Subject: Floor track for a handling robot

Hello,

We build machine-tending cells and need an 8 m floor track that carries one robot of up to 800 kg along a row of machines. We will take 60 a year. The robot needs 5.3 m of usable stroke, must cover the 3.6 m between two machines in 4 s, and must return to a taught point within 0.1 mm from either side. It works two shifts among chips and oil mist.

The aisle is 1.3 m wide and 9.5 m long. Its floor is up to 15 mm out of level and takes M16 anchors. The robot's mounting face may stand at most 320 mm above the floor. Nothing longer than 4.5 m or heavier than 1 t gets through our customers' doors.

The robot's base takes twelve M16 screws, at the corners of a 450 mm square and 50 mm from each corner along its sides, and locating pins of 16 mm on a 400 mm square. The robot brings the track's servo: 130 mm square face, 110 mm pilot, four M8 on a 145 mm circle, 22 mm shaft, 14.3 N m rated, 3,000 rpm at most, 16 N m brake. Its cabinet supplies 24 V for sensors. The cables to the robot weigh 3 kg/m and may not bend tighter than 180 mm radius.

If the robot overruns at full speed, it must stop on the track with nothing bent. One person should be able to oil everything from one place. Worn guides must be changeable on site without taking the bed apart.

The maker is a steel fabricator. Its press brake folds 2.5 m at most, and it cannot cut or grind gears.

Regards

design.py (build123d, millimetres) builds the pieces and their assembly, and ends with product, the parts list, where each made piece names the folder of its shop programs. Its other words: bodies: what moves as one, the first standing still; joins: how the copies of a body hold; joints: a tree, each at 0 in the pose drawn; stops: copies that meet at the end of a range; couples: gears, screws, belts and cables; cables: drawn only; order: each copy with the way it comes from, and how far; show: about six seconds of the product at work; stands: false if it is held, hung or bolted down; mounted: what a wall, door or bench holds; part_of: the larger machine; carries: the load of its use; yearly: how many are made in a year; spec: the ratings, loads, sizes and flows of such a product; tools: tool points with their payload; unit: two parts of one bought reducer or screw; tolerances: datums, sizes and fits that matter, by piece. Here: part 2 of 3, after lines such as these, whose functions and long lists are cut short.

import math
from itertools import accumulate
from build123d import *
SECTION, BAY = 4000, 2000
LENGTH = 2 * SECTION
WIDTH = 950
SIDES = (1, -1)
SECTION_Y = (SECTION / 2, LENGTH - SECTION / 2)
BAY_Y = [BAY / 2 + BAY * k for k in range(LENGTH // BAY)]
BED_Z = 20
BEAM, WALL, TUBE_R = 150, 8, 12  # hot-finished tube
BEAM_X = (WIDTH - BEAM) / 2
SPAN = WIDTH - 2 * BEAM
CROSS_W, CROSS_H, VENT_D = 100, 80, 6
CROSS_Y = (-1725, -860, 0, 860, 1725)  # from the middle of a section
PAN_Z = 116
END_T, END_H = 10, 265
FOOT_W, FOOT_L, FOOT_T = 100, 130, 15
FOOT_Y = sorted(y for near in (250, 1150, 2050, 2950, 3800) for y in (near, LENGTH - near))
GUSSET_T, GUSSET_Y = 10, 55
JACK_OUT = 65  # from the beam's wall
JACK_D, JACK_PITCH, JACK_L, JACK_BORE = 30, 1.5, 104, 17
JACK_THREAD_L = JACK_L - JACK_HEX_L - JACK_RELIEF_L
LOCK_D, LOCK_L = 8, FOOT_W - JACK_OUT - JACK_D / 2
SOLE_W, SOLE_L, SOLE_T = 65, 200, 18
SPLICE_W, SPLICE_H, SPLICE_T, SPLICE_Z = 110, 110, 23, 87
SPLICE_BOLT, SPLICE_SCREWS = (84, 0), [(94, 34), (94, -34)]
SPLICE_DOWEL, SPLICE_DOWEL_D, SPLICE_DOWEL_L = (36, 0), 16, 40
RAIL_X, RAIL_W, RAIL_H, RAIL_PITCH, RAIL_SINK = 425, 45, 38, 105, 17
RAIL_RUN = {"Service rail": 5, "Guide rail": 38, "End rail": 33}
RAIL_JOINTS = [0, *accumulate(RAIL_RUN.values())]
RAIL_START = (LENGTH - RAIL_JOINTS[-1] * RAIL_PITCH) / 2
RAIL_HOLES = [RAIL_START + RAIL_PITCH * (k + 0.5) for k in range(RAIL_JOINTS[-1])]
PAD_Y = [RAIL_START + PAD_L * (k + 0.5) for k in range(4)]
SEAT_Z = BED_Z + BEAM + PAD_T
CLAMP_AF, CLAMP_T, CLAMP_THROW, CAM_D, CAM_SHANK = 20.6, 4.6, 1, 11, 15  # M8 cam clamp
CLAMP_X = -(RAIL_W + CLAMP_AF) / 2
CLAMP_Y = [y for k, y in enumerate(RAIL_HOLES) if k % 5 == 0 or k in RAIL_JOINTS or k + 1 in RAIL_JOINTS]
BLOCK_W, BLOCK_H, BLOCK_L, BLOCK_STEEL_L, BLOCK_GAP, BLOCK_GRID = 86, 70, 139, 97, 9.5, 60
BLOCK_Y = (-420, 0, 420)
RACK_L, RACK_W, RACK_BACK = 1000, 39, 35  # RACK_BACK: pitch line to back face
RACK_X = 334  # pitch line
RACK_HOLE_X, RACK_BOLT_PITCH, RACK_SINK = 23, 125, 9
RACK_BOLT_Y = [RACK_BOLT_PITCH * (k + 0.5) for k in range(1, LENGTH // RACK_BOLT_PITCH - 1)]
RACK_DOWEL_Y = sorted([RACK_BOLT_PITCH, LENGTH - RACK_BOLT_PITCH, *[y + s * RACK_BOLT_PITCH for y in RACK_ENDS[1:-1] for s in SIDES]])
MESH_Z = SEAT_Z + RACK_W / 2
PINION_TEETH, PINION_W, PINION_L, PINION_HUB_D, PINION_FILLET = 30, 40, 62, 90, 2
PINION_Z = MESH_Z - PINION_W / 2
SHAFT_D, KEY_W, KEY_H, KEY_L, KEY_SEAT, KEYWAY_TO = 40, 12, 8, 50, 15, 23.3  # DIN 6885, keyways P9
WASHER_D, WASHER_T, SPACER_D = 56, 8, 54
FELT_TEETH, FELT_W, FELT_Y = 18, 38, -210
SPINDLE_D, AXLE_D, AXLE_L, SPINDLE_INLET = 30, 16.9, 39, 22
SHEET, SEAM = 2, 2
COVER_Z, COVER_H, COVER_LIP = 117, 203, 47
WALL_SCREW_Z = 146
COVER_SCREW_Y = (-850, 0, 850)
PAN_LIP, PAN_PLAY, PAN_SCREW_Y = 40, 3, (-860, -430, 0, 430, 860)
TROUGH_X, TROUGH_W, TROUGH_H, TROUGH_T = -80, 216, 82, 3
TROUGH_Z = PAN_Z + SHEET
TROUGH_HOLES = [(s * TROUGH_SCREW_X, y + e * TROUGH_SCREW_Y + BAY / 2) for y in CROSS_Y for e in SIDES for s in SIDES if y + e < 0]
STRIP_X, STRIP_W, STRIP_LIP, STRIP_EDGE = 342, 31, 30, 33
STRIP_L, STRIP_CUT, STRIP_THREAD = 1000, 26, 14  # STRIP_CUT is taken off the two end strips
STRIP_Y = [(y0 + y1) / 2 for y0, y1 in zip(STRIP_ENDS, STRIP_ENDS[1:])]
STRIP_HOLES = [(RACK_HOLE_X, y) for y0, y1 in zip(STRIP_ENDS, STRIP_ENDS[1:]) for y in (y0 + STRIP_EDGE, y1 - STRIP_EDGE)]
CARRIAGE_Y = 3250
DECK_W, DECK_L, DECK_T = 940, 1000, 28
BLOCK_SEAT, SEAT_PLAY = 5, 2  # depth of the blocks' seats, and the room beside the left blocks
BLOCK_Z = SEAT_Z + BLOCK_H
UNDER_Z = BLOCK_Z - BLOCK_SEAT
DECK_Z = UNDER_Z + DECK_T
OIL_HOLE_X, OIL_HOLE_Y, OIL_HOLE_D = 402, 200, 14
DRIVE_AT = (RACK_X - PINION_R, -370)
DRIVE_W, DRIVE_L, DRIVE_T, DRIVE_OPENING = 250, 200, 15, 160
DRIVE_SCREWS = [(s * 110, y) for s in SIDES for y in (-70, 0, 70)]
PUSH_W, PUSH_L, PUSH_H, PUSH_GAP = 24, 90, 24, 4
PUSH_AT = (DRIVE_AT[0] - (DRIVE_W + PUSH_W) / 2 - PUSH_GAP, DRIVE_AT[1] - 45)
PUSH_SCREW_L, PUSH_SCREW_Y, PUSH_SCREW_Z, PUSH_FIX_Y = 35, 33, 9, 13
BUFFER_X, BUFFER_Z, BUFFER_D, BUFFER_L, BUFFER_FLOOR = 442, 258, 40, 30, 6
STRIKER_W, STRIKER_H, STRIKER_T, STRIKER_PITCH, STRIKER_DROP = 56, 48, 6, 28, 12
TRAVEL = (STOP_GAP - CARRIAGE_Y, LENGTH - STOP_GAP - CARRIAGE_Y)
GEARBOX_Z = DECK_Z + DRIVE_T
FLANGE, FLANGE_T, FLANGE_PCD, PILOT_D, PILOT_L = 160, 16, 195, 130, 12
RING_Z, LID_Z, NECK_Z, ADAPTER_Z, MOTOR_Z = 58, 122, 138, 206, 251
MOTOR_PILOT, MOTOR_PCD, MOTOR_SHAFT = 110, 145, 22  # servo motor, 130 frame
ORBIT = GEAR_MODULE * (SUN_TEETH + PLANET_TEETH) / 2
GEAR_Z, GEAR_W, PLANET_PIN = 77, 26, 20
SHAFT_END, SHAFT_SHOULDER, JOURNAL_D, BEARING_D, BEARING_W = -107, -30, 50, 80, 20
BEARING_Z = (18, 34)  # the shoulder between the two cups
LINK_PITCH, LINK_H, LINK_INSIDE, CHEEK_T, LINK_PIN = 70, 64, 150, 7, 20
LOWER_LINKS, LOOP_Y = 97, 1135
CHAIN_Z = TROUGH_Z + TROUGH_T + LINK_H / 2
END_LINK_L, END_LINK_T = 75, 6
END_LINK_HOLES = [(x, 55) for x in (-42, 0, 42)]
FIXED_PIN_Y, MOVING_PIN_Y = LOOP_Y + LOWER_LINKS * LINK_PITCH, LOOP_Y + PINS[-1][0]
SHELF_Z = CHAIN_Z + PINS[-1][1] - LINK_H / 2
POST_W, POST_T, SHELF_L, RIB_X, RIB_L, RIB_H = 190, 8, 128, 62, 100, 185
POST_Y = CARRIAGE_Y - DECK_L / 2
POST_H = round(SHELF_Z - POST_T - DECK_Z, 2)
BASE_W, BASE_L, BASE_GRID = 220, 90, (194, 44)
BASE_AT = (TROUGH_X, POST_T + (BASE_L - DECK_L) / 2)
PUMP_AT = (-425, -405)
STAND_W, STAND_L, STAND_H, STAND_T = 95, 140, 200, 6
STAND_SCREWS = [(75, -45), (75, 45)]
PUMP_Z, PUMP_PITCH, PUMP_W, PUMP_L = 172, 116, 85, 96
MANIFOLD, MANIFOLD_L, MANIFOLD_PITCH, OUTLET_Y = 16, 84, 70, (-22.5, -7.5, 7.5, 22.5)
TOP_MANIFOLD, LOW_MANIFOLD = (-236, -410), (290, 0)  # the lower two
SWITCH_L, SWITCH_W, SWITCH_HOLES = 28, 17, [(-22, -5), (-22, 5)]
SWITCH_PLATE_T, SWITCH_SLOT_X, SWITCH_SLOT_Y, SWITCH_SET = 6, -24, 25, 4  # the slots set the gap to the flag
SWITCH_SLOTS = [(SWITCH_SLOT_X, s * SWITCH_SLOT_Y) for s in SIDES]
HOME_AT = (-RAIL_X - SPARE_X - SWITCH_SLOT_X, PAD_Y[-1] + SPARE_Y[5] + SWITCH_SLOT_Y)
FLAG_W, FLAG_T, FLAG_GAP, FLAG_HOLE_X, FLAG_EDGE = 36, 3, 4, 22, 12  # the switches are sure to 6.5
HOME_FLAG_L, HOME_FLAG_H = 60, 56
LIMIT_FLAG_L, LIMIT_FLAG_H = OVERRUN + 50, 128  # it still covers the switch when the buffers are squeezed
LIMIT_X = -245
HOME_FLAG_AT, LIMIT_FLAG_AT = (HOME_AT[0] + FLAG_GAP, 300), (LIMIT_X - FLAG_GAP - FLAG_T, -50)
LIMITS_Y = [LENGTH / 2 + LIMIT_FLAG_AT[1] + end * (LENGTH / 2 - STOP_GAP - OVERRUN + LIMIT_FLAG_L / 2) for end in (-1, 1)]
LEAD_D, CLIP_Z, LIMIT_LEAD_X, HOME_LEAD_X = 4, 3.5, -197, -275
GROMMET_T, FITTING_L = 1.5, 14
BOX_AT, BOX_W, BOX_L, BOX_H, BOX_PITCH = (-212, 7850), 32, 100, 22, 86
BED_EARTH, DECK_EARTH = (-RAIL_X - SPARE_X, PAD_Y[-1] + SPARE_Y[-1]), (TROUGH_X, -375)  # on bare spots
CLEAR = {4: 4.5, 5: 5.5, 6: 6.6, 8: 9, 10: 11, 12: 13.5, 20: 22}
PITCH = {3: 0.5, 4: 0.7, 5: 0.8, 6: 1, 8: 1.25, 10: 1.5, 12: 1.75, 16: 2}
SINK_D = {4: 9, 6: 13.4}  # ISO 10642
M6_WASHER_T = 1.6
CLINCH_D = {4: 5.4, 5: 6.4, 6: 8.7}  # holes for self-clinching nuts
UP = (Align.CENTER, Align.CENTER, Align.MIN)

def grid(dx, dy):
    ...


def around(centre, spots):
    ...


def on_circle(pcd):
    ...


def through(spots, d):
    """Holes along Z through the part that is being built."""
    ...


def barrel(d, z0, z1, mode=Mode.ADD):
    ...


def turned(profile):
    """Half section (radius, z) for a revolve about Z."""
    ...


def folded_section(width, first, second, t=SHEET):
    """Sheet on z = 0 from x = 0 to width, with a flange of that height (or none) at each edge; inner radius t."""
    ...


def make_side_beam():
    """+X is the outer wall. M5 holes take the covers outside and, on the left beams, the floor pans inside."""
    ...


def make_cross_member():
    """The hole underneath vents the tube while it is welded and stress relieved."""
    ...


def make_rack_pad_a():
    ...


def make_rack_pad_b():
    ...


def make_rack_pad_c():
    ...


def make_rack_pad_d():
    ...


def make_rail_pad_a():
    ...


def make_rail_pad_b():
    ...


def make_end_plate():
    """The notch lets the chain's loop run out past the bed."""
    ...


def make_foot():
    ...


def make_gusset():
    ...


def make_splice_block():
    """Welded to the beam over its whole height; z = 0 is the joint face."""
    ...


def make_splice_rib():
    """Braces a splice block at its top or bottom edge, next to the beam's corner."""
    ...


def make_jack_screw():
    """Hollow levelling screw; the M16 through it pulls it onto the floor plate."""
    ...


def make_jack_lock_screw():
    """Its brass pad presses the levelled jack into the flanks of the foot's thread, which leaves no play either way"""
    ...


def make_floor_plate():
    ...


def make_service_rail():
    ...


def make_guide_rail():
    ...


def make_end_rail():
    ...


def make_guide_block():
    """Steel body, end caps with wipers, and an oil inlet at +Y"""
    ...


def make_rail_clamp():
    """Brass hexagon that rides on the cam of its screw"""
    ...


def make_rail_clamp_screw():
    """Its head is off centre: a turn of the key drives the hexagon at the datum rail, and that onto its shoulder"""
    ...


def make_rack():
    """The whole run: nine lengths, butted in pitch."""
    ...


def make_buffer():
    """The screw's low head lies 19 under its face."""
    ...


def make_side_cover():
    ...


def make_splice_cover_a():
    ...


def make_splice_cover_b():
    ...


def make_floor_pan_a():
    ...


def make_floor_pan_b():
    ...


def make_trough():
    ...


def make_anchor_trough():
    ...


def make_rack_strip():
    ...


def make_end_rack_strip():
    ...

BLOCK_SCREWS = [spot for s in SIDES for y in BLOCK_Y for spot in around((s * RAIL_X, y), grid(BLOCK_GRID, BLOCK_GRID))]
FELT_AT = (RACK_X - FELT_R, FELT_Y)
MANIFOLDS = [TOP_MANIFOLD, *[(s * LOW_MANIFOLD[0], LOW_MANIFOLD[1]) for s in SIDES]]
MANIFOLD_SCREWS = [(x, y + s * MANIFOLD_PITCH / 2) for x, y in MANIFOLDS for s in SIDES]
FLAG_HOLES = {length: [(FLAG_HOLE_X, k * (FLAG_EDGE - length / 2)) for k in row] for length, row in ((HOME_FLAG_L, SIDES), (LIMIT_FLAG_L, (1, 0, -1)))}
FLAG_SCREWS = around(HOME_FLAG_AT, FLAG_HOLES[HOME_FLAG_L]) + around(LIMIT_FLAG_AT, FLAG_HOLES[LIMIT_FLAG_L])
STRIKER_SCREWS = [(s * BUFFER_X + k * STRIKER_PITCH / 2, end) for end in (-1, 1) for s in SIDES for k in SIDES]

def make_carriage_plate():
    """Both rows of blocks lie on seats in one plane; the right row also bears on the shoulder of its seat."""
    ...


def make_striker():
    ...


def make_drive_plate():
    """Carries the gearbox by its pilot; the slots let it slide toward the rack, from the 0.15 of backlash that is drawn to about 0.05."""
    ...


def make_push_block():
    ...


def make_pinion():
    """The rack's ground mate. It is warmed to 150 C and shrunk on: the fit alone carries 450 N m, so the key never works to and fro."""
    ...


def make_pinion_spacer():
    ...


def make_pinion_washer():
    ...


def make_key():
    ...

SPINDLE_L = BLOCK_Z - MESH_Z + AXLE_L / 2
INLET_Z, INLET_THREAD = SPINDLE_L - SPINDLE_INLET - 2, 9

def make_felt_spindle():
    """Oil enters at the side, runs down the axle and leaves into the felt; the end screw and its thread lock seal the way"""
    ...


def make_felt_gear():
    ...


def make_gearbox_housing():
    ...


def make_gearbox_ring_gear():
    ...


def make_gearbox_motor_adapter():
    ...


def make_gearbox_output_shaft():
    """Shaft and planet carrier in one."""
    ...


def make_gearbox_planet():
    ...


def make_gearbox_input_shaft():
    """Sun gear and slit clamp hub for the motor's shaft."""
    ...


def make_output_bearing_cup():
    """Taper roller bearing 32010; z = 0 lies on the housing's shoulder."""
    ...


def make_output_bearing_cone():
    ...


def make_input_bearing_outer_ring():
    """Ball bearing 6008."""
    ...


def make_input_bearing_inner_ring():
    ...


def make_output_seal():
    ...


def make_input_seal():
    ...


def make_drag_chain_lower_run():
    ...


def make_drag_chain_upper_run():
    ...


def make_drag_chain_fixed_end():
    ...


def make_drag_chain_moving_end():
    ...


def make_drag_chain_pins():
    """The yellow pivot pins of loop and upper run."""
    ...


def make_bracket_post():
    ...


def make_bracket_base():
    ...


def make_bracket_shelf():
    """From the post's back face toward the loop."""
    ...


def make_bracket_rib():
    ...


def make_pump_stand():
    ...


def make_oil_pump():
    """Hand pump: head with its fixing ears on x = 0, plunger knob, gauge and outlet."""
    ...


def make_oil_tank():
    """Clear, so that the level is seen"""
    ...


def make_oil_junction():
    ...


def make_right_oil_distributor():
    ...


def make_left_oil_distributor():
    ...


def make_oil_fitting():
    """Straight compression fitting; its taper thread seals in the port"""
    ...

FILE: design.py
def make_grommet():
    """Keeps an oil tube off the edges of its hole in the deck"""
    with BuildPart() as grommet:
        barrel(OIL_HOLE_D + 4, 0, GROMMET_T)
        barrel(OIL_HOLE_D + 0.6, BLOCK_SEAT - DECK_T - 2, 0)
        Hole(9 / 2)
    return grommet.part


def make_cable_clip():
    """Holds a switch's lead out of the flags' way"""
    with BuildPart() as clip:
        Box(14, 20, CLIP_Z - LEAD_D / 2, align=UP)
        with BuildSketch(Plane.XZ), Locations((0, CLIP_Z)):
            Circle(LEAD_D / 2 + 1.2)
            Circle(LEAD_D / 2 + 0.05, mode=Mode.SUBTRACT)
            Rectangle(2.5, LEAD_D, align=(Align.CENTER, Align.MIN), mode=Mode.SUBTRACT)
        extrude(amount=4, both=True)
    return clip.part


def make_proximity_switch():
    """Its sensing face is x = 0 and looks along +X."""
    with BuildPart() as switch:
        Box(SWITCH_L, SWITCH_W, SWITCH_W, align=(Align.MAX, Align.CENTER, Align.MIN))
        chamfer(switch.edges().group_by(Axis.X)[-1], 1)
        through(SWITCH_HOLES, 3.4)
    return switch.part


def make_switch_plate():
    """About its switch's sensing face."""
    with BuildPart() as plate:
        with BuildSketch():
            RectangleRounded(36, 2 * SWITCH_SLOT_Y + 22, 2, align=(Align.MAX, Align.CENTER))
            with Locations(*SWITCH_SLOTS):
                SlotCenterToCenter(SWITCH_SET, CLEAR[6], mode=Mode.SUBTRACT)
        extrude(amount=SWITCH_PLATE_T)
        through(SWITCH_HOLES, 3)
    return plate.part


def flag(length, height):
    with BuildPart() as vane:
        extrude(folded_section(FLAG_W, height, 0, FLAG_T), amount=length / 2, both=True)
        through(FLAG_HOLES[length], CLEAR[5])
    return vane.part


def make_home_flag():
    return flag(HOME_FLAG_L, HOME_FLAG_H)


def make_limit_flag():
    return flag(LIMIT_FLAG_L, LIMIT_FLAG_H)


def make_distribution_box():
    """Three keyed M8 plugs at -Y for the switches, and an M12 socket at +Y for the cabinet's cable."""
    with BuildPart() as box:
        with BuildSketch():
            RectangleRounded(BOX_W, BOX_L, 2)
        extrude(amount=BOX_H)
        with Locations(*[(x, -BOX_L / 2, BOX_H / 2) for x in (-10, 0, 10)]):
            Cylinder(4.5, 40, rotation=(90, 0, 0))
        with Locations((0, BOX_L / 2, BOX_H / 2)):
            Cylinder(6, 28, rotation=(90, 0, 0))
            with Locations((0, 10, 0)):
                Cylinder(4.2, 10, rotation=(90, 0, 0), mode=Mode.SUBTRACT)
        through([(0, s * BOX_PITCH / 2) for s in SIDES], CLEAR[4])
    return box.part


# ================================================================ standard parts
def make_cap_screw(d, length):
    """ISO 4762."""
    head, key = {3: (5.5, 2.5), 4: (7, 3), 5: (8.5, 4), 6: (10, 5), 8: (13, 6), 10: (16, 8), 12: (18, 10), 16: (24, 14), 20: (30, 17)}[d]
    with BuildPart() as screw:
        revolve(turned([(0, -length), (d / 2 - 0.5, -length), (d / 2, 0.5 - length), (d / 2, 0), (head / 2, 0), (head / 2, 0.9 * d), (0.44 * head, d), (0, d)]), Axis.Z)
        with BuildSketch(Plane.XY.offset(d)):
            RegularPolygon(key / 2, 6, major_radius=False)
        extrude(amount=-0.55 * d, mode=Mode.SUBTRACT)
    return screw.part


def make_button_screw(d, length):
    """ISO 7380."""
    head, height, key = {5: (9.5, 2.75, 3), 8: (14, 4.4, 5)}[d]
    rim, crown = (head / 2, 0.4), (0.38 * d, height)
    with BuildPart() as screw:
        with BuildSketch(Plane.XZ):
            with BuildLine():
                Polyline(crown, (0, height), (0, -length), (d / 2 - 0.5, -length), (d / 2, 0.5 - length), (d / 2, 0), (head / 2, 0), rim)
                RadiusArc(rim, crown, -d)
            make_face()
        revolve(axis=Axis.Z)
        with BuildSketch(Plane.XY.offset(height)):
            RegularPolygon(key / 2, 6, major_radius=False)
        extrude(amount=-0.4 * d, mode=Mode.SUBTRACT)
    return screw.part


def make_sunk_screw(d, length):
    """ISO 10642."""
    head, key = SINK_D[d], {4: 2.5, 6: 4}[d]
    with BuildPart() as screw:
        revolve(turned([(0, -length), (d / 2 - 0.5, -length), (d / 2, 0.5 - length), (d / 2, (d - head) / 2), (head / 2, 0), (0, 0)]), Axis.Z)
        with BuildSketch():
            RegularPolygon(key / 2, 6, major_radius=False)
        extrude(amount=-0.4 * d, mode=Mode.SUBTRACT)
    return screw.part


def make_nut(d, flats, height):
    with BuildPart() as nut:
        with BuildSketch():
            RegularPolygon(flats / 2, 6, major_radius=False)
            Circle(d / 2, mode=Mode.SUBTRACT)
        extrude(amount=height)
    return nut.part


def make_clinch_nut(d):
    body, height = {4: (7.9, 2), 5: (8.7, 2), 6: (11, 4)}[d]
    with BuildPart() as nut:
        barrel(body, 0, height)
        barrel(CLINCH_D[d], -0.9, 0)
        Hole(d / 2)
    return nut.part


def make_washer(bore, d, t):
    with BuildPart() as washer:
        Cylinder(d / 2, t, align=UP)
        Hole(bore / 2)
    return washer.part


def make_dowel(d, length):
    with BuildPart() as dowel:
        Cylinder(d / 2, length, align=UP)
        chamfer(dowel.edges().filter_by(GeomType.CIRCLE), d / 10)
    return dowel.part


# ================================================================ where each copy stands
PX, NX, PY, NY, PZ, NZ = (1, 0, 0), (-1, 0, 0), (0, 1, 0), (0, -1, 0), (0, 0, 1), (0, 0, -1)


def at(x, y, z, up=PZ, along=None):
    """A piece's origin, the way its Z points, and the way its X points."""
    return Location(Plane((x, y, z), x_dir=along or (PY if up[0] else PX), z_dir=up))


def on_carriage(spots, z, up=PZ):
    return [at(x, CARRIAGE_Y + y, z, up) for x, y in spots]


def in_gearbox(z=0, up=PZ):
    return on_carriage([DRIVE_AT], GEARBOX_Z + z, up)


def on_splice(spots, y, up):
    return [at(s * (WIDTH / 2 + x), SECTION + y, SPLICE_Z + z, up) for s in SIDES for x, z in spots]


def on_jacks(z):
    return [at(s * (WIDTH / 2 + JACK_OUT), y, z) for y in FOOT_Y for s in SIDES]


BAYS = list(zip(BAY_Y, (1, -1, 1, -1)))
RACK_PADS = [f"Rack pad {letter}" for letter in "ABCD"]
COVERS = {(bay, s): at(s * (WIDTH / 2 + SHEET), y, COVER_Z, (-s, 0, 0), PZ) for bay, y in enumerate(BAY_Y) for s in SIDES}
SWITCHES = [at(*HOME_AT, SEAT_Z), *[at(LIMIT_X, y, TROUGH_Z, along=NX) for y in LIMITS_Y]]
BOX_SCREWS = around(BOX_AT, [(0, s * BOX_PITCH / 2) for s in SIDES])
LIMIT_CLIPS = [(LIMIT_LEAD_X, y, TROUGH_Z) for y in range(850, 7700, 560)]
FAR_CLIPS = [(BOX_AT[0] - 4, y, TROUGH_Z) for y in (7350, 7600)]
HOME_CLIPS = [(HOME_AT[0] - 10, HOME_AT[1] + 70, SEAT_Z), (HOME_LEAD_X, 7350, TROUGH_Z), (HOME_LEAD_X, 7690, TROUGH_Z)]
CLIPS = LIMIT_CLIPS + FAR_CLIPS + HOME_CLIPS
CHAIN_ANCHOR = around((TROUGH_X, FIXED_PIN_Y), END_LINK_HOLES)
PUSH_SCREWS = [(DRIVE_AT[0] - DRIVE_W / 2 - PUSH_SCREW_L, PUSH_AT[1] + s * PUSH_SCREW_Y) for s in SIDES]

PLACES = {
    "Side beam": [at(s * BEAM_X, y, BED_Z + BEAM / 2, along=(s, 0, 0)) for y in SECTION_Y for s in SIDES],
    "Cross member": [at(0, y + dy, PAN_Z - CROSS_H / 2) for y in SECTION_Y for dy in CROSS_Y],
    **{name: [at(RAIL_X, y, BED_Z + BEAM)] for name, y in zip(RACK_PADS, PAD_Y)},
    "Rail pad A": [at(-RAIL_X, y, BED_Z + BEAM, along=NX) for y in PAD_Y[0::2]],
    "Rail pad B": [at(-RAIL_X, y, BED_Z + BEAM, along=NX) for y in PAD_Y[1::2]],
    "End plate": [at(0, y, BED_Z, NY) for y in (0, LENGTH + END_T)],
    "Foot": [at(s * WIDTH / 2, y, BED_Z, along=(s, 0, 0)) for y in FOOT_Y for s in SIDES],
    "Gusset": [at(s * WIDTH / 2, y + e * GUSSET_Y + s * GUSSET_T / 2, BED_Z + FOOT_T, (0, -s, 0), (s, 0, 0)) for y in FOOT_Y for s in SIDES for e in SIDES],
    "Splice block": [at(s * WIDTH / 2, SECTION, SPLICE_Z, face, (s, 0, 0)) for face in (PY, NY) for s in SIDES],
    "Splice rib": [at(s * WIDTH / 2, SECTION + end * SPLICE_T, SPLICE_Z + (k * (SPLICE_H - GUSSET_T) - s * end * GUSSET_T) / 2, (0, 0, s * end), (s, 0, 0))
                   for end in (-1, 1) for s in SIDES for k in SIDES],
    "Splice dowel": on_splice([SPLICE_DOWEL], -SPLICE_DOWEL_L / 2, PY),
    "Splice bolt": on_splice([SPLICE_BOLT], -SPLICE_T, NY),
    "Splice bolt nut": on_splice([SPLICE_BOLT], SPLICE_T, PY),
    "Splice screw": on_splice(SPLICE_SCREWS, -SPLICE_T, NY),
    "Splice screw nut": on_splice(SPLICE_SCREWS, SPLICE_T, PY),
    "Floor plate": on_jacks(0),
    "Jack screw": on_jacks(SOLE_T),
    "Hold-down screw": on_jacks(SOLE_T + JACK_L),
    "Jack lock screw": [at(s * (WIDTH / 2 + FOOT_W), y, BED_Z + FOOT_T / 2, (s, 0, 0)) for y in FOOT_Y for s in SIDES],
    "Floor pan A": [at(-SPAN / 2, y, PAN_Z) for y in BAY_Y[0::2]],
    "Floor pan B": [at(-SPAN / 2, y, PAN_Z) for y in BAY_Y[1::2]],
    "Pan screw": [at(SHEET - SPAN / 2, y + dy, WALL_SCREW_Z, PX) for y in BAY_Y for dy in PAN_SCREW_Y],
    "Trough": [at(TROUGH_X - hand * TROUGH_W / 2, y, TROUGH_Z, along=(hand, 0, 0)) for y, hand in BAYS[:-1]],
    "Anchor trough": [at(TROUGH_X + TROUGH_W / 2, BAY_Y[-1], TROUGH_Z, along=NX)],
    "Trough screw": [at(TROUGH_X + x, y + hand * dy, TROUGH_Z + TROUGH_T) for y, hand in BAYS for x, dy in TROUGH_HOLES],
    **{name: [at(s * RAIL_X, SECTION + s * (RAIL_START + joint * RAIL_PITCH - SECTION), SEAT_Z, along=(s, 0, 0)) for s in SIDES] for name, joint in zip(RAIL_RUN, RAIL_JOINTS)},
    "Rail screw": [at(s * RAIL_X, SECTION + s * (y - SECTION), SEAT_Z + RAIL_H - RAIL_SINK) for y in RAIL_HOLES for s in SIDES],
    "Rail clamp": [at(RAIL_X + CLAMP_X, y + CLAMP_THROW, SEAT_Z) for y in CLAMP_Y],
    "Rail clamp screw": [at(RAIL_X + CLAMP_X, y, SEAT_Z, along=NX) for y in CLAMP_Y],
    "Rack": [at(RACK_X, 0, MESH_Z)],
    "Rack screw": [at(RACK_X + RACK_HOLE_X, y, SEAT_Z + RACK_W - RACK_SINK) for y in RACK_BOLT_Y],
    "Rack dowel": [at(RACK_X + RACK_HOLE_X, y, SEAT_Z - 14) for y in RACK_DOWEL_Y],
    "Rack strip": [at(STRIP_X, y, SEAT_Z + RACK_W + SHEET, NZ) for y in STRIP_Y[1:-1]],
    "End rack strip": [at(STRIP_X, y, SEAT_Z + RACK_W + SHEET, NZ) for y in (STRIP_Y[0], STRIP_Y[-1])],
    "Strip screw": [at(RACK_X + x, y, SEAT_Z + RACK_W + SHEET) for x, y in STRIP_HOLES],
    "Buffer": [at(s * BUFFER_X, y, BUFFER_Z, way) for y, way in ((0, PY), (LENGTH, NY)) for s in SIDES],
    "Buffer screw, thread lock": [at(s * BUFFER_X, y, BUFFER_Z, way) for y, way in ((BUFFER_FLOOR, PY), (LENGTH - BUFFER_FLOOR, NY)) for s in SIDES],
    "Side cover": [COVERS[bay, s] for bay in (0, 3) for s in SIDES],
    "Splice cover A": [COVERS[1, 1], COVERS[2, -1]],
    "Splice cover B": [COVERS[2, 1], COVERS[1, -1]],
    "Cover screw": [at(s * (WIDTH / 2 + SHEET), y + dy, WALL_SCREW_Z, (s, 0, 0)) for y in BAY_Y for s in SIDES for dy in COVER_SCREW_Y],
    "Switch plate": SWITCHES,
    "Switch plate washer": [place * Pos(*slot, SWITCH_PLATE_T) for place in SWITCHES for slot in SWITCH_SLOTS],
    "Switch plate screw": [place * Pos(*slot, SWITCH_PLATE_T + M6_WASHER_T) for place in SWITCHES for slot in SWITCH_SLOTS],
    "Switch plate nut": [place * at(*slot, -SHEET, NZ) for place in SWITCHES[1:] for slot in SWITCH_SLOTS],
    "Home switch": [SWITCHES[0] * Pos(0, 0, SWITCH_PLATE_T)],
    "Limit switch": [place * Pos(0, 0, SWITCH_PLATE_T) for place in SWITCHES[1:]],
    "Switch screw": [place * Pos(x, y, SWITCH_PLATE_T + SWITCH_W) for place in SWITCHES for x, y in SWITCH_HOLES],
    "Distribution box": [at(*BOX_AT, TROUGH_Z)],
    "Box screw": [at(x, y, TROUGH_Z + BOX_H) for x, y in BOX_SCREWS],
    "Box nut": [at(x, y, PAN_Z, NZ) for x, y in BOX_SCREWS],
    "Cable clip": [at(*spot) for spot in CLIPS],
    "Bed earth washer": [at(*BED_EARTH, SEAT_Z)],
    "Bed earth screw": [at(*BED_EARTH, SEAT_Z + M6_WASHER_T)],
    "Drag chain lower run": [at(TROUGH_X, LOOP_Y, CHAIN_Z)],
    "Drag chain fixed end": [at(TROUGH_X, FIXED_PIN_Y, CHAIN_Z)],
    "Chain anchor nut": [at(x, y, PAN_Z, NZ) for x, y in CHAIN_ANCHOR],
    "Chain anchor screw": [at(x, y, TROUGH_Z + TROUGH_T + END_LINK_T) for x, y in CHAIN_ANCHOR],
}
CARRIED = {
    "Guide block": [at(s * RAIL_X, CARRIAGE_Y + y, SEAT_Z, along=NX if y > 0 else PX) for y in BLOCK_Y for s in SIDES],
    "Carriage plate": on_carriage([(0, 0)], UNDER_Z),
    "Block screw": on_carriage(BLOCK_SCREWS, DECK_Z - 13),
    "Striker": [at(s * BUFFER_X, CARRIAGE_Y + end * DECK_L / 2, DECK_Z - STRIKER_DROP, (0, end, 0), (-end, 0, 0)) for end in (-1, 1) for s in SIDES],
    "Striker screw, thread lock": [at(x, CARRIAGE_Y + end * (DECK_L / 2 + STRIKER_T), DECK_Z - STRIKER_DROP, (0, end, 0)) for x, end in STRIKER_SCREWS],
    "Drive plate": on_carriage([DRIVE_AT], DECK_Z),
    "Drive plate washer": on_carriage(around(DRIVE_AT, DRIVE_SCREWS), GEARBOX_Z),
    "Drive plate screw": on_carriage(around(DRIVE_AT, DRIVE_SCREWS), GEARBOX_Z + 2),
    "Push block": on_carriage([PUSH_AT], DECK_Z),
    "Push block screw": on_carriage(around(PUSH_AT, [(0, s * PUSH_FIX_Y) for s in SIDES]), DECK_Z + PUSH_H - 9),
    "Push screw": on_carriage(PUSH_SCREWS, DECK_Z + PUSH_SCREW_Z, NX),
    "Push screw nut": on_carriage([(PUSH_AT[0] - PUSH_W / 2, y) for _, y in PUSH_SCREWS], DECK_Z + PUSH_SCREW_Z, NX),
    "Gearbox housing": in_gearbox(),
    "Gearbox ring gear": in_gearbox(),
    "Gearbox motor adapter": in_gearbox(),
    "Output bearing cup": in_gearbox(BEARING_Z[0], NZ) + in_gearbox(BEARING_Z[1]),
    "Input bearing outer ring": in_gearbox(LID_Z + 7.5),
    "Output seal": in_gearbox(-PILOT_L),
    "Input seal": in_gearbox(LID_Z + 25, NZ),
    "Gearbox screw": on_carriage(around(DRIVE_AT, on_circle(FLANGE_PCD)), GEARBOX_Z + FLANGE_T),
    "Felt spindle": on_carriage([FELT_AT], BLOCK_Z - SPINDLE_L),
    "Oil fitting": on_carriage(around(FELT_AT, [(0, SPINDLE_D / 2)]), BLOCK_Z - SPINDLE_L + INLET_Z, PY),
    "Spindle screw, thread lock": on_carriage([FELT_AT], DECK_Z - 9),
    "Axle washer": on_carriage([FELT_AT], BLOCK_Z - SPINDLE_L, NZ),
    "Axle screw, thread lock": on_carriage([FELT_AT], BLOCK_Z - SPINDLE_L - 2, NZ),
    "Bracket post": [at(TROUGH_X, POST_Y + POST_T, DECK_Z, NY)],
    "Bracket base": on_carriage([BASE_AT], DECK_Z),
    "Bracket shelf": [at(TROUGH_X, POST_Y + POST_T, DECK_Z + POST_H)],
    "Bracket rib": [at(TROUGH_X + s * RIB_X + POST_T / 2, POST_Y, DECK_Z + POST_H, NX, NY) for s in SIDES],
    "Bracket screw": on_carriage(around(BASE_AT, grid(*BASE_GRID)), DECK_Z + POST_T),
    "Drag chain upper run": [at(TROUGH_X, LOOP_Y, CHAIN_Z)],
    "Drag chain pins": [at(TROUGH_X, LOOP_Y, CHAIN_Z)],
    "Drag chain moving end": [at(TROUGH_X, MOVING_PIN_Y, SHELF_Z + LINK_H / 2)],
    "Chain end screw, thread lock": [at(x, y, SHELF_Z + END_LINK_T) for x, y in around((TROUGH_X, MOVING_PIN_Y), END_LINK_HOLES)],
    "Pump stand": on_carriage([PUMP_AT], DECK_Z),
    "Stand screw, thread lock": on_carriage(around(PUMP_AT, STAND_SCREWS), DECK_Z + STAND_T),
    "Oil pump": on_carriage(around(PUMP_AT, [(STAND_T, 0)]), DECK_Z + PUMP_Z),
    "Oil tank": on_carriage(around(PUMP_AT, [(STAND_T + PUMP_W / 2, 0)]), DECK_Z + PUMP_Z - 26),
    "Pump screw, thread lock": on_carriage(around(PUMP_AT, [(STAND_T + 6, s * PUMP_PITCH / 2) for s in SIDES]), DECK_Z + PUMP_Z, PX),
    "Oil junction": on_carriage(MANIFOLDS[:1], DECK_Z),
    "Right oil distributor": on_carriage(MANIFOLDS[1:2], UNDER_Z - MANIFOLD),
    "Left oil distributor": [at(MANIFOLDS[2][0], CARRIAGE_Y + MANIFOLDS[2][1], UNDER_Z, NZ, NX)],
    "Grommet": on_carriage([(s * OIL_HOLE_X, -OIL_HOLE_Y) for s in SIDES], DECK_Z),
    "Deck earth washer": on_carriage([DECK_EARTH], DECK_Z),
    "Deck earth screw": on_carriage([DECK_EARTH], DECK_Z + M6_WASHER_T),
    "Distributor screw": on_carriage(MANIFOLD_SCREWS[:2], DECK_Z + MANIFOLD) + on_carriage(MANIFOLD_SCREWS[2:], UNDER_Z - MANIFOLD, NZ),
    "Home flag": on_carriage([HOME_FLAG_AT], UNDER_Z, NZ),
    "Limit flag": on_carriage([LIMIT_FLAG_AT], UNDER_Z, NZ),
    "Flag screw, thread lock": on_carriage(FLAG_SCREWS, UNDER_Z - FLAG_T, NZ),
}
ON_OUTPUT = {
    "Gearbox output shaft": in_gearbox(),
    "Output bearing cone": CARRIED["Output bearing cup"],
    "Pinion spacer": on_carriage([DRIVE_AT], PINION_Z + PINION_L),
    "Key": on_carriage(around(DRIVE_AT, [(KEY_SEAT, 0)]), PINION_Z + PINION_L / 2),
    "Pinion": on_carriage([DRIVE_AT], PINION_Z),
    "Pinion washer": on_carriage([DRIVE_AT], PINION_Z - WASHER_T),
    "Pinion screw, thread lock": on_carriage([DRIVE_AT], PINION_Z - WASHER_T, NZ),
}
ON_INPUT = {"Gearbox input shaft": in_gearbox(), "Input bearing inner ring": CARRIED["Input bearing outer ring"]}
PLANETS = around(DRIVE_AT, [(ORBIT * math.cos(k * math.tau / 3), ORBIT * math.sin(k * math.tau / 3)) for k in range(3)])
PLACES |= CARRIED | ON_OUTPUT | ON_INPUT | {
    "Gearbox planet": on_carriage(PLANETS, GEARBOX_Z + GEAR_Z),
    "Felt gear": on_carriage([FELT_AT], MESH_Z - FELT_W / 2),
}


def placed(name, piece):
    return [place * piece for place in PLACES[name]]


if __name__ == "__main__":
    assembly = Compound(children=[
        *placed("Side beam", make_side_beam()),  # Side beam
        *placed("Cross member", make_cross_member()),  # Cross member
        *placed("Rack pad A", make_rack_pad_a()),  # Rack pad A
        *placed("Rack pad B", make_rack_pad_b()),  # Rack pad B
        *placed("Rack pad C", make_rack_pad_c()),  # Rack pad C
        *placed("Rack pad D", make_rack_pad_d()),  # Rack pad D
        *placed("Rail pad A", make_rail_pad_a()),  # Rail pad A
        *placed("Rail pad B", make_rail_pad_b()),  # Rail pad B
        *placed("End plate", make_end_plate()),  # End plate
        *placed("Foot", make_foot()),  # Foot
        *placed("Gusset", make_gusset()),  # Gusset
        *placed("Splice block", make_splice_block()),  # Splice block
        *placed("Splice rib", make_splice_rib()),  # Splice rib
        *placed("Splice dowel", make_dowel(SPLICE_DOWEL_D, SPLICE_DOWEL_L)),  # Splice dowel
        *placed("Splice bolt", make_cap_screw(20, 70)),  # Splice bolt
        *placed("Splice bolt nut", make_nut(20, 30, 18)),  # Splice bolt nut
        *placed("Splice screw", make_cap_screw(12, 60)),  # Splice screw
        *placed("Splice screw nut", make_nut(12, 18, 10.8)),  # Splice screw nut
        *placed("Floor plate", make_floor_plate()),  # Floor plate
        *placed("Jack screw", make_jack_screw()),  # Jack screw
        *placed("Hold-down screw", make_cap_screw(16, 120)),  # Hold-down screw
        *placed("Jack lock screw", make_jack_lock_screw()),  # Jack lock screw
        *placed("Floor pan A", make_floor_pan_a()),  # Floor pan A
        *placed("Floor pan B", make_floor_pan_b()),  # Floor pan B
        *placed("Pan screw", make_button_screw(5, 10)),  # Pan screw
        *placed("Trough", make_trough()),  # Trough
        *placed("Anchor trough", make_anchor_trough()),  # Anchor trough
        *placed("Trough screw", make_sunk_screw(4, 12)),  # Trough screw
        *placed("Guide rail", make_guide_rail()),  # Guide rail
        *placed("End rail", make_end_rail()),  # End rail
        *placed("Service rail", make_service_rail()),  # Service rail
        *placed("Rail screw", make_cap_screw(12, 35)),  # Rail screw
        *placed("Rail clamp", make_rail_clamp()),  # Rail clamp
        *placed("Rail clamp screw", make_rail_clamp_screw()),  # Rail clamp screw
        *placed("Rack", make_rack()),  # Rack
        *placed("Rack screw", make_cap_screw(8, 45)),  # Rack screw
        *placed("Rack dowel", make_dowel(8, 50)),  # Rack dowel
        *placed("Rack strip", make_rack_strip()),  # Rack strip
        *placed("End rack strip", make_end_rack_strip()),  # End rack strip
        *placed("Strip screw", make_cap_screw(6, 12)),  # Strip screw
        *placed("Buffer", make_buffer()),  # Buffer
        *placed("Buffer screw, thread lock", make_button_screw(8, 16)),  # Buffer screw, thread lock
        *placed("Side cover", make_side_cover()),  # Side cover
        *placed("Splice cover A", make_splice_cover_a()),  # Splice cover A
        *placed("Splice cover B", make_splice_cover_b()),  # Splice cover B
        *placed("Cover screw", make_button_screw(5, 10)),  # Cover screw
        *placed("Switch plate", make_switch_plate()),  # Switch plate
        *placed("Switch plate washer", make_washer(6.4, 12, M6_WASHER_T)),  # Switch plate washer
        *placed("Switch plate screw", make_cap_screw(6, 16)),  # Switch plate screw
        *placed("Switch plate nut", make_clinch_nut(6)),  # Switch plate nut
        *placed("Home switch", make_proximity_switch()),  # Home switch
        *placed("Limit switch", make_proximity_switch()),  # Limit switch
        *placed("Switch screw", make_cap_screw(3, 20)),  # Switch screw
        *placed("Distribution box", make_distribution_box()),  # Distribution box
        *placed("Box screw", make_cap_screw(4, 30)),  # Box screw
        *placed("Box nut", make_clinch_nut(4)),  # Box nut
        *placed("Cable clip", make_cable_clip()),  # Cable clip
        *placed("Bed earth washer", make_washer(6.4, 12, M6_WASHER_T)),  # Bed earth washer
        *placed("Bed earth screw", make_cap_screw(6, 12)),  # Bed earth screw
        *placed("Drag chain lower run", make_drag_chain_lower_run()),  # Drag chain lower run
        *placed("Drag chain fixed end", make_drag_chain_fixed_end()),  # Drag chain fixed end
        *placed("Chain anchor nut", make_clinch_nut(5)),  # Chain anchor nut
        *placed("Chain anchor screw", make_cap_screw(5, 16)),  # Chain anchor screw
        *placed("Guide block", make_guide_block()),  # Guide block
        *placed("Carriage plate", make_carriage_plate()),  # Carriage plate
        *placed("Block screw", make_cap_screw(12, 25)),  # Block screw
        *placed("Striker", make_striker()),  # Striker
        *placed("Striker screw, thread lock", make_sunk_screw(6, 16)),  # Striker screw, thread lock
        *placed("Drive plate", make_drive_plate()),  # Drive plate
        *placed("Drive plate washer", make_washer(10.5, 20, 2)),  # Drive plate washer
        *placed("Drive plate screw", make_cap_screw(10, 30)),  # Drive plate screw
        *placed("Push block", make_push_block()),  # Push block
        *placed("Push block screw", make_cap_screw(8, 25)),  # Push block screw
        *placed("Push screw", make_cap_screw(8, PUSH_SCREW_L)),  # Push screw
        *placed("Push screw nut", make_nut(8, 13, 4)),  # Push screw nut
        *placed("Gearbox housing", make_gearbox_housing()),  # Gearbox housing
        *placed("Gearbox ring gear", make_gearbox_ring_gear()),  # Gearbox ring gear
        *placed("Gearbox motor adapter", make_gearbox_motor_adapter()),  # Gearbox motor adapter
        *placed("Output bearing cup", make_output_bearing_cup()),  # Output bearing cup
        *placed("Input bearing outer ring", make_input_bearing_outer_ring()),  # Input bearing outer ring
        *placed("Output seal", make_output_seal()),  # Output seal
        *placed("Input seal", make_input_seal()),  # Input seal
        *placed("Gearbox screw", make_cap_screw(10, 30)),  # Gearbox screw
        *placed("Felt spindle", make_felt_spindle()),  # Felt spindle
        *placed("Spindle screw, thread lock", make_cap_screw(8, 25)),  # Spindle screw, thread lock
        *placed("Axle washer", make_washer(6.6, 22, 2)),  # Axle washer
        *placed("Axle screw, thread lock", make_cap_screw(6, 12)),  # Axle screw, thread lock
        *placed("Bracket post", make_bracket_post()),  # Bracket post
        *placed("Bracket base", make_bracket_base()),  # Bracket base
        *placed("Bracket shelf", make_bracket_shelf()),  # Bracket shelf
        *placed("Bracket rib", make_bracket_rib()),  # Bracket rib
        *placed("Bracket screw", make_cap_screw(8, 25)),  # Bracket screw
        *placed("Drag chain upper run", make_drag_chain_upper_run()),  # Drag chain upper run
        *placed("Drag chain pins", make_drag_chain_pins()),  # Drag chain pins
        *placed("Drag chain moving end", make_drag_chain_moving_end()),  # Drag chain moving end
        *placed("Chain end screw, thread lock", make_cap_screw(5, 12)),  # Chain end screw, thread lock

        *placed("Pump stand", make_pump_stand()),  # Pump stand
        *placed("Stand screw, thread lock", make_cap_screw(6, 12)),  # Stand screw, thread lock
        *placed("Oil pump", make_oil_pump()),  # Oil pump
        *placed("Oil tank", make_oil_tank()),  # Oil tank
        *placed("Pump screw, thread lock", make_cap_screw(6, 12)),  # Pump screw, thread lock
        *placed("Oil junction", make_oil_junction()),  # Oil junction
        *placed("Right oil distributor", make_right_oil_distributor()),  # Right oil distributor
        *placed("Left oil distributor", make_left_oil_distributor()),  # Left oil distributor
        *placed("Oil fitting", make_oil_fitting()),  # Oil fitting
        *placed("Grommet", make_grommet()),  # Grommet
        *placed("Deck earth washer", make_washer(6.4, 12, M6_WASHER_T)),  # Deck earth washer
        *placed("Deck earth screw", make_cap_screw(6, 12)),  # Deck earth screw
        *placed("Distributor screw", make_cap_screw(5, 25)),  # Distributor screw
        *placed("Home flag", make_home_flag()),  # Home flag
        *placed("Limit flag", make_limit_flag()),  # Limit flag
        *placed("Flag screw, thread lock", make_cap_screw(5, 12)),  # Flag screw, thread lock
        *placed("Gearbox output shaft", make_gearbox_output_shaft()),  # Gearbox output shaft
        *placed("Output bearing cone", make_output_bearing_cone()),  # Output bearing cone
        *placed("Pinion spacer", make_pinion_spacer()),  # Pinion spacer
        *placed("Key", make_key()),  # Key
        *placed("Pinion", make_pinion()),  # Pinion
        *placed("Pinion washer", make_pinion_washer()),  # Pinion washer
        *placed("Pinion screw, thread lock", make_cap_screw(12, 35)),  # Pinion screw, thread lock
        *placed("Gearbox input shaft", make_gearbox_input_shaft()),  # Gearbox input shaft
        *placed("Input bearing inner ring", make_input_bearing_inner_ring()),  # Input bearing inner ring
        *placed("Gearbox planet", make_gearbox_planet()),  # Gearbox planet
        *placed("Felt gear", make_felt_gear()),  # Felt gear
    ])


# ================================================================ the product
def copies(*names):
    return [f"{name}-{k + 1}" for name in names for k in range(len(PLACES[name]))]


def of_section(section, *names):
    """The copies on the near (0) or the far (1) section."""
    return [copy for name in names for k, copy in enumerate(copies(name)) if 2 * k // len(PLACES[name]) == section]


def under(y, z):
    """The floor pan or left rail pad whose top is at that place."""
    bay = int(y // BAY)
    return f"{'Rail pad' if z == SEAT_Z else 'Floor pan'} {'AB'[bay % 2]}-{bay // 2 + 1}"


def put(what, way=PZ, travel=60):
    return {"put": copies(what) if isinstance(what, str) else what, "from": way, "travel": travel}


def put_in(name, travel=60, only=None):
    """Steps that bring each copy in along its own Z axis, as a screw goes in."""
    ways = {}
    for copy, place in zip(copies(name), PLACES[name]):
        if only is None or copy in only:
            ways.setdefault(tuple(round(v) for v in place.z_axis.direction), []).append(copy)
    return [put(group, way, travel) for way, group in ways.items()]


def welds(section):
    beams, feet, blocks = (of_section(section, name) for name in ("Side beam", "Foot", "Splice block"))
    pairs = [(piece, beam) for piece in of_section(section, "Cross member", "End plate") for beam in beams]
    pairs += [(piece, beams[0]) for piece in copies(*RACK_PADS[2 * section:2 * section + 2])]
    pairs += [(piece, beams[1]) for piece in of_section(section, "Rail pad A", "Rail pad B")]
    pairs += [(piece, beams[k % 2]) for k, piece in enumerate(of_section(section, "Foot", "Splice block"))]
    pairs += [(piece, other) for k, piece in enumerate(of_section(section, "Gusset")) for other in (feet[k // 2], beams[k // 2 % 2])]
    pairs += [(piece, other) for k, piece in enumerate(of_section(section, "Splice rib")) for other in (blocks[k // 2], beams[k // 2])]
    return [[*pair, "weld"] for pair in pairs]  # MAG fillets


def weldment(name, section):
    """A section is welded, stress relieved at 600 C and milled; its end plate goes on after that, out of the cutter's way.
    Once painted, it is stood on its own ten jacks."""
    right, left = of_section(section, "Side beam")
    outside, rack_pads = of_section(section, "Foot", "Splice block"), copies(*RACK_PADS[2 * section:2 * section + 2])
    return {"group": name, "steps": [
        {"put": [right]}, put(of_section(section, "Cross member"), NX), put([left], NX),
        *[put(list(pair)) for pair in zip(rack_pads, of_section(section, "Rail pad A", "Rail pad B"))],
        put(outside[0::2], PX), put(outside[1::2], NX), put(of_section(section, "Gusset"), PZ, 200),
        put(of_section(section, "Splice rib"), PY if section else NY, 20), put(of_section(section, "End plate"), PY if section else NY),
        put(of_section(section, "Jack screw")), put(of_section(section, "Floor plate"), NZ, 20), put(of_section(section, "Hold-down screw"), PZ, 140)]}


def rail_laid(name):
    """That length of both runs: the cam clamps press the right one onto its shoulder before the screws are tightened."""
    first = RAIL_JOINTS[list(RAIL_RUN).index(name)]
    last = first + RAIL_RUN[name]
    clamps = [copy for piece in ("Rail clamp", "Rail clamp screw") for copy, y in zip(copies(piece), CLAMP_Y) if y in RAIL_HOLES[first:last]]
    return [put(name, PZ, 120), put(clamps), put(copies("Rail screw")[2 * first:2 * last])]


def blocks_slid_on():
    """Through the gap of each run's service rail, the farthest block first."""
    gap = RAIL_START + RAIL_JOINTS[1] * RAIL_PITCH / 2
    right, left = (list(zip(copies("Guide block")[k::2], BLOCK_Y)) for k in (0, 1))
    return [*[put([copy], NY, CARRIAGE_Y + y - gap) for copy, y in reversed(right)], *[put([copy], PY, LENGTH - gap - CARRIAGE_Y - y) for copy, y in left]]


def made(name, material, finish, **more):
    return {name: {"folder": name.lower().replace(" ", "_"), "material": material, "finish": finish, **more}}


def tapped(d, spots, z0, z1, pitch=None):
    return [{"male": False, "d": d, "pitch": pitch or PITCH[d], "from": [x, y, z0], "to": [x, y, z1]} for x, y in spots]


def hinge(name, on, spot, z):
    return {"name": name, "type": "hinge", "on": on, "moves": name, "at": [spot[0], CARRIAGE_Y + spot[1], z], "axis": PZ}


def oil_tube(*points):
    return {"d": 4, "finish": "#c9b68c plastic", "through": [["carriage", [x, CARRIAGE_Y + y, z], way] for x, y, z, way in points]}


def oil_tubes():
    """Pump to junction, from there through the deck to the distributor of each side, and on to the blocks and the felt gear."""
    (x, y), top, low, lying = TOP_MANIFOLD, DECK_Z + MANIFOLD / 2, UNDER_Z - MANIFOLD / 2, DECK_Z + 3
    inlet, outlet, hanging = MANIFOLD_L / 2 + 10, 24, BLOCK_Z - 14
    tubes = [oil_tube((PUMP_AT[0] + STAND_T + PUMP_W + 10, PUMP_AT[1] - 30, DECK_Z + PUMP_Z - 10, PX), (x - 20, y - inlet - 25, top + 50, NZ), (x, y - inlet, top, PY))]
    over_deck = {
        1: [(x + outlet, y + OUTLET_Y[2], top, PX), (x + 70, y + 40, top + 16, PY), (x + 150, y + 118, lying, (1, 0.2, 0)), (OIL_HOLE_X - 90, -OIL_HOLE_Y - 16, lying, (1, 0.2, 0))],
        -1: [(x + outlet, y + OUTLET_Y[3], top, PX), (x + 48, y + 60, top, PY), (x, y + 150, lying, (-1, 0.7, 0)), (90 - OIL_HOLE_X, -OIL_HOLE_Y - 16, lying, (-1, 0.3, 0))]}
    for s in SIDES:
        out, back, side = (s, 0, 0), (-s, 0, 0), s * LOW_MANIFOLD[0]
        tubes.append(oil_tube(*over_deck[s], (s * (OIL_HOLE_X - 18), -OIL_HOLE_Y, DECK_Z + 16, out), (s * OIL_HOLE_X, -OIL_HOLE_Y, DECK_Z - 2, NZ),
                              (s * OIL_HOLE_X, -OIL_HOLE_Y, BLOCK_Z + 4, NZ), (s * (OIL_HOLE_X - 18), -OIL_HOLE_Y, hanging, back), (side, -110, low, PY), (side, -inlet, low, PY)))
        for port, block in zip(OUTLET_Y[1:], BLOCK_Y):
            way = PY if block > 0 else NY
            end = block - way[1] * (BLOCK_L / 2 + 10)
            bend = [(s * (RAIL_X - 62), port + 40, low, PY), (s * (RAIL_X - 62), end, low, PY), (s * (RAIL_X - 31), end + 32, low - 3, out)] if block == 0 else [
                (s * (RAIL_X - 80), port + way[1] * 40, low, way), (s * (RAIL_X - 80), way[1] * 110, low, way), (s * RAIL_X, way[1] * 190, low, way)]
            tubes.append(oil_tube((side + s * outlet, port, low, out), *bend, (s * RAIL_X, end, hanging, way)))
    side, port = LOW_MANIFOLD[0] + outlet, BLOCK_Z - SPINDLE_L + INLET_Z
    return tubes + [oil_tube((side, OUTLET_Y[0], low, PX), (side + 24, OUTLET_Y[0] - 28, low - 3, NY), (side + 4, -110, port, NY), (FELT_AT[0], FELT_Y + SPINDLE_D / 2 + FITTING_L, port, NY))]


def clipped(clips):
    return [(x, y, z + CLIP_Z, PY) for x, y, z in clips]


def switch_lead(port, switch, *between):
    """From the side of a switch, clear of the flags' way, to its plug on the distribution box."""
    x, y, z = (switch * Pos(-10, 0, SWITCH_PLATE_T + SWITCH_W / 2)).position
    plug, end = BOX_AT[0] + port, BOX_AT[1] - BOX_L / 2 - 20
    points = [(x, y + SWITCH_W / 2, z, PY), *between, (plug, end, TROUGH_Z + BOX_H / 2, PY)]
    return {"d": LEAD_D, "finish": "grey plastic", "through": [["bed", spot, way] for *spot, way in points]}


S235, DC01, C45 = "mild steel S235", "steel DC01", "steel C45"
WHITE, BLACK = "#ecece6 paint", "blackened steel"
GEARBOX = "planetary gearbox 160, 10:1, 450 N m, 1 arcmin at most, for a 130-frame servo"
CHAIN = "open drag chain 45 x 150, R200, 128 links, with steel end links"
PUMP = "hand oil pump 0.5 l, 15 bar"
CLAMP = "cam clamp M8 with brass hexagon 20.6, 1 mm throw, 3.5 kN"
STANDARD = {
    "ISO4762 M20x70": ["Splice bolt"], "ISO4762 M16x120": ["Hold-down screw"], "ISO4762 M12x60": ["Splice screw"],
    "ISO4762 M12x35": ["Rail screw", "Pinion screw, thread lock"], "ISO4762 M12x25": ["Block screw"],
    "ISO4762 M10x30": ["Drive plate screw", "Gearbox screw"], "ISO4762 M8x45": ["Rack screw"], "ISO4762 M8x35": ["Push screw"],
    "ISO4762 M8x25": ["Push block screw", "Spindle screw, thread lock", "Bracket screw"], "ISO7380 M8x16": ["Buffer screw, thread lock"],
    "ISO4762 M6x16": ["Switch plate screw"], "ISO4762 M6x12": ["Strip screw", "Axle screw, thread lock", "Stand screw, thread lock", "Pump screw, thread lock", "Bed earth screw", "Deck earth screw"],
    "ISO4762 M5x25": ["Distributor screw"], "ISO4762 M5x16": ["Chain anchor screw"], "ISO4762 M5x12": ["Chain end screw, thread lock", "Flag screw, thread lock"],
    "ISO4762 M4x30": ["Box screw"], "ISO4762 M3x20": ["Switch screw"], "ISO7380 M5x10": ["Cover screw", "Pan screw"],
    "ISO10642 M4x12": ["Trough screw"], "ISO10642 M6x16": ["Striker screw, thread lock"], "ISO4032 M20": ["Splice bolt nut"], "ISO4032 M12": ["Splice screw nut"],
    "ISO4035 M8": ["Push screw nut"], "CLINCH M4": ["Box nut"], "CLINCH M5": ["Chain anchor nut"], "CLINCH M6": ["Switch plate nut"],
    "ISO7089 M6": ["Switch plate washer", "Bed earth washer", "Deck earth washer"], "ISO7089 M10": ["Drive plate washer"],
    "ISO2338 16x40": ["Splice dowel"], "ISO2338 8x50": ["Rack dowel"],
}
PIECES = {name: {"bought": size, "finish": BLACK} for size, names in STANDARD.items() for name in names}
for name in ("Side beam", "Cross member", *RACK_PADS, "Rail pad A", "Rail pad B", "Gusset", "Splice block", "Splice rib", "Floor plate",
             "Carriage plate", "Striker", "Drive plate", "Push block", "Bracket post", "Bracket base", "Bracket shelf", "Bracket rib", "Pump stand", "Switch plate"):
    PIECES |= made(name, S235, WHITE)
for name in ("Side cover", "Splice cover A", "Splice cover B", "Floor pan A", "Floor pan B", "Trough", "Anchor trough", "Rack strip", "End rack strip", "Home flag", "Limit flag"):
    PIECES |= made(name, DC01, WHITE)
for name in ("Pinion spacer", "Pinion washer", "Felt spindle"):
    PIECES |= made(name, C45, BLACK)
PIECES |= made("End plate", "structural steel S355", WHITE)
PIECES |= made("Foot", S235, WHITE, threads=[
    *tapped(JACK_D, [(JACK_OUT, 0)], FOOT_T, 0, JACK_PITCH),
    {"male": False, "d": LOCK_D, "pitch": PITCH[LOCK_D], "from": [FOOT_W, 0, FOOT_T / 2], "to": [FOOT_W - LOCK_L, 0, FOOT_T / 2]}])
PIECES |= made("Jack screw", C45, BLACK, threads=[{"male": True, "d": JACK_D, "pitch": JACK_PITCH, "from": [0, 0, 0], "to": [0, 0, JACK_THREAD_L]}])
PIECES |= {
    "Rack": {"bought": "helical rack module 4, right hand, 39 x 39, hardened and ground, seven lengths of 1000 and two of 480; supplied tapped M6", "material": C45, "finish": "steel", "grams": 82000,
             "threads": tapped(6, STRIP_HOLES, RACK_W / 2, RACK_W / 2 - STRIP_THREAD)},
    "Pinion": {"bought": "helical pinion module 4, 30 teeth, left hand, case hardened and ground to grade 6, bore 40 N6 with keyway",
               "material": "case-hardening steel 16MnCr5", "finish": BLACK, "grams": 4400},
    **{name: {"bought": f"profile rail size 45 (HGR45), {holes * RAIL_PITCH} long, end holes at {RAIL_PITCH / 2}, matched for butt joints",
              "material": "bearing steel 100Cr6", "finish": "steel", "grams": round(10.4 * holes * RAIL_PITCH)} for name, holes in RAIL_RUN.items()},
    "Rail clamp": {"bought": CLAMP, "material": "brass C360", "finish": "brass", "grams": 10},
    "Rail clamp screw": {"bought": CLAMP, "material": "alloy steel 42CrMo4", "finish": BLACK, "grams": 9,
                         "threads": [{"male": True, "d": 8, "pitch": PITCH[8], "from": [0, 0, 0], "to": [0, 0, -CAM_SHANK]}]},
    "Jack lock screw": {"bought": "socket set screw M8 x 20 with brass pad", "material": "alloy steel 42CrMo4", "finish": "zinc steel", "grams": 6,
                        "threads": [{"male": True, "d": LOCK_D, "pitch": PITCH[LOCK_D], "from": [0, 0, 0], "to": [0, 0, 1.5 - LOCK_L]}]},
    "Guide block": {"bought": "profile rail block size 45 (HGH45CA), with wipers", "material": "bearing steel 100Cr6", "finish": "steel", "grams": 2730,
                    "threads": tapped(12, grid(BLOCK_GRID, BLOCK_GRID), BLOCK_H, BLOCK_H - 17)},
    "Buffer": {"bought": "polyurethane buffer 40 x 30, 90 Shore A, with a steel sleeve for its screw", "material": "TPU", "finish": "#c8b432 plastic", "grams": 50},
    "Gearbox housing": {"bought": GEARBOX, "material": C45, "finish": "black paint", "grams": 8600},
    "Gearbox ring gear": {"bought": GEARBOX, "material": "alloy steel 42CrMo4", "finish": "#857a5c paint", "grams": 4200},
    "Gearbox motor adapter": {"bought": GEARBOX, "material": "aluminium 6061-T6", "finish": "black paint", "inside": "aluminium", "grams": 3600,
                              "threads": tapped(8, on_circle(MOTOR_PCD), MOTOR_Z, MOTOR_Z - 20)},
    "Gearbox output shaft": {"bought": GEARBOX, "material": "alloy steel 42CrMo4", "finish": "steel", "grams": 4300, "threads": tapped(12, [(0, 0)], SHAFT_END, SHAFT_END + 28)},
    "Gearbox input shaft": {"bought": GEARBOX, "material": "case-hardening steel 16MnCr5", "finish": "steel", "grams": 1380},
    "Gearbox planet": {"bought": GEARBOX, "material": "case-hardening steel 16MnCr5", "finish": "steel", "grams": 490},
    "Output bearing cup": {"bought": GEARBOX, "material": "bearing steel 100Cr6", "finish": "steel", "grams": 120},
    "Output bearing cone": {"bought": GEARBOX, "material": "bearing steel 100Cr6", "finish": "steel", "grams": 230},
    "Input bearing outer ring": {"bought": GEARBOX, "material": "bearing steel 100Cr6", "finish": "steel", "grams": 95},
    "Input bearing inner ring": {"bought": GEARBOX, "material": "bearing steel 100Cr6", "finish": "steel", "grams": 100},
    "Output seal": {"bought": GEARBOX, "material": "rubber NBR", "finish": "black rubber", "grams": 20},
    "Input seal": {"bought": GEARBOX, "material": "rubber NBR", "finish": "black rubber", "grams": 12},
    "Key": {"bought": "parallel key DIN 6885 A 12 x 8 x 50", "material": C45, "finish": "steel", "grams": 36},
    "Felt gear": {"bought": "felt oiling gear module 4, 18 teeth, left hand", "material": "felt", "finish": "#8a8478 plastic", "grams": 60},
    "Axle washer": {"bought": "large washer ISO 7094, 6.6 x 22 x 2", "material": S235, "finish": "zinc steel", "grams": 5},
    "Drag chain lower run": {"bought": CHAIN, "material": "PA6-GF30", "finish": "black plastic", "grams": 19000},
    "Drag chain upper run": {"bought": CHAIN, "material": "PA6-GF30", "finish": "black plastic", "grams": 6000},
    "Drag chain fixed end": {"bought": CHAIN, "material": S235, "finish": BLACK, "grams": 1100},
    "Drag chain moving end": {"bought": CHAIN, "material": S235, "finish": BLACK, "grams": 1100},
    "Drag chain pins": {"bought": CHAIN, "material": "PA6", "finish": "#d9a022 plastic", "grams": 300},
    "Oil pump": {"bought": PUMP, "material": "aluminium A380", "finish": "black paint", "grams": 800},
    "Oil tank": {"bought": PUMP, "material": "copolyester", "finish": "clear", "grams": 110},
    "Oil junction": {"bought": "oil junction block, two open outlets for 4 mm tube", "material": "brass C360", "finish": "brass", "grams": 170},
    "Right oil distributor": {"bought": "oil distributor, four metering outlets for 4 mm tube", "material": "brass C360", "finish": "brass", "grams": 190},
    "Left oil distributor": {"bought": "oil distributor, three metering outlets for 4 mm tube", "material": "brass C360", "finish": "brass", "grams": 180},
    "Oil fitting": {"bought": "straight compression fitting, M6 taper thread, for 4 mm tube", "material": "brass C360", "finish": "brass", "grams": 10,
                    "threads": [{"male": True, "d": 6, "pitch": PITCH[6], "from": [0, 0, 0], "to": [0, 0, -6.5]}]},
    "Grommet": {"bought": "push-in sleeve grommet for a 14 mm hole, 25 long", "material": "rubber NBR", "finish": "black rubber", "grams": 3},
    "Cable clip": {"bought": "self-adhesive cable clip for 4 mm cable, oil-resistant tape", "material": "PA6", "finish": "#ecece6 plastic", "grams": 0.6},
    "Home switch": {"bought": "inductive proximity switch 17 x 17, 8 mm, 24 V PNP NO", "material": "PBT-GF30", "finish": "black plastic", "grams": 15},
    "Limit switch": {"bought": "inductive proximity switch 17 x 17, 8 mm, 24 V PNP NC", "material": "PBT-GF30", "finish": "black plastic", "grams": 15},
    "Distribution box": {"bought": "passive sensor distribution box 24 V, 3 x M8, M12 connector", "material": "PBT-GF30", "finish": "black plastic", "grams": 100},
}
PAN_NUTS = {"Floor pan A-1": of_section(0, "Switch plate nut"), "Floor pan B-2": [*of_section(1, "Switch plate nut"), *copies("Box nut", "Chain anchor nut")]}
IN_GEARBOX = [name for name, piece in PIECES.items() if piece.get("bought") == GEARBOX]

product = {
    "name": "Heavy-duty steel linear slide track, 8 m, rack and pinion",
    "yearly": 60,
    "part_of": "robot cell, whose robot brings the servo motor, its cables and the controller",
    "pieces": PIECES,
    "bodies": {"bed": copies("Side beam"), "carriage": copies(*CARRIED), "pinion": copies(*ON_OUTPUT), "input hub": copies(*ON_INPUT),
               **{f"planet {k + 1}": [copy] for k, copy in enumerate(copies("Gearbox planet"))}, "felt gear": ["Felt gear-1"]},
    "joins": [
        # Cross members are welded at their sides and underneath, clear of the pans. Splice blocks are welded on before they are bolted in pairs.
        *welds(0), *welds(1),
        *[[copy, "Bracket post-1", "weld"] for copy in copies("Bracket base", "Bracket shelf", "Bracket rib")],
        *[[copy, "Bracket shelf-1", "weld"] for copy in copies("Bracket rib")],
        ["Oil tank-1", "Oil pump-1", "press"],  # the pump is sold with its tank screwed under the head
        *[[nut, pan, "press"] for pan, nuts in PAN_NUTS.items() for nut in nuts],  # self-clinching
        *[[clip, under(y, z), "glue"] for clip, (_, y, z) in zip(copies("Cable clip"), CLIPS)],
        ["Pinion-1", "Gearbox output shaft-1", "press"],  # shrunk on
        # The dowels are m6 in H7, only tapped in
        *[[dowel, block, "press"] for dowel, block in zip(copies("Splice dowel"), copies("Splice block"))],
        *[[dowel, f"{RACK_PADS[int(y // BAY)]}-1", "press"] for dowel, y in zip(copies("Rack dowel"), RACK_DOWEL_Y)],
    ],
    "joints": [
        {"name": "travel", "type": "slide", "on": "bed", "moves": "carriage", "at": [0, CARRIAGE_Y, MESH_Z], "axis": PY, "range": TRAVEL},
        hinge("pinion", "carriage", DRIVE_AT, GEARBOX_Z + sum(BEARING_Z) / 2),
        hinge("input hub", "carriage", DRIVE_AT, GEARBOX_Z + LID_Z),
        *[hinge(f"planet {k + 1}", "pinion", spot, GEARBOX_Z + GEAR_Z + GEAR_W / 2) for k, spot in enumerate(PLANETS)],
        hinge("felt gear", "carriage", FELT_AT, MESH_Z),
    ],
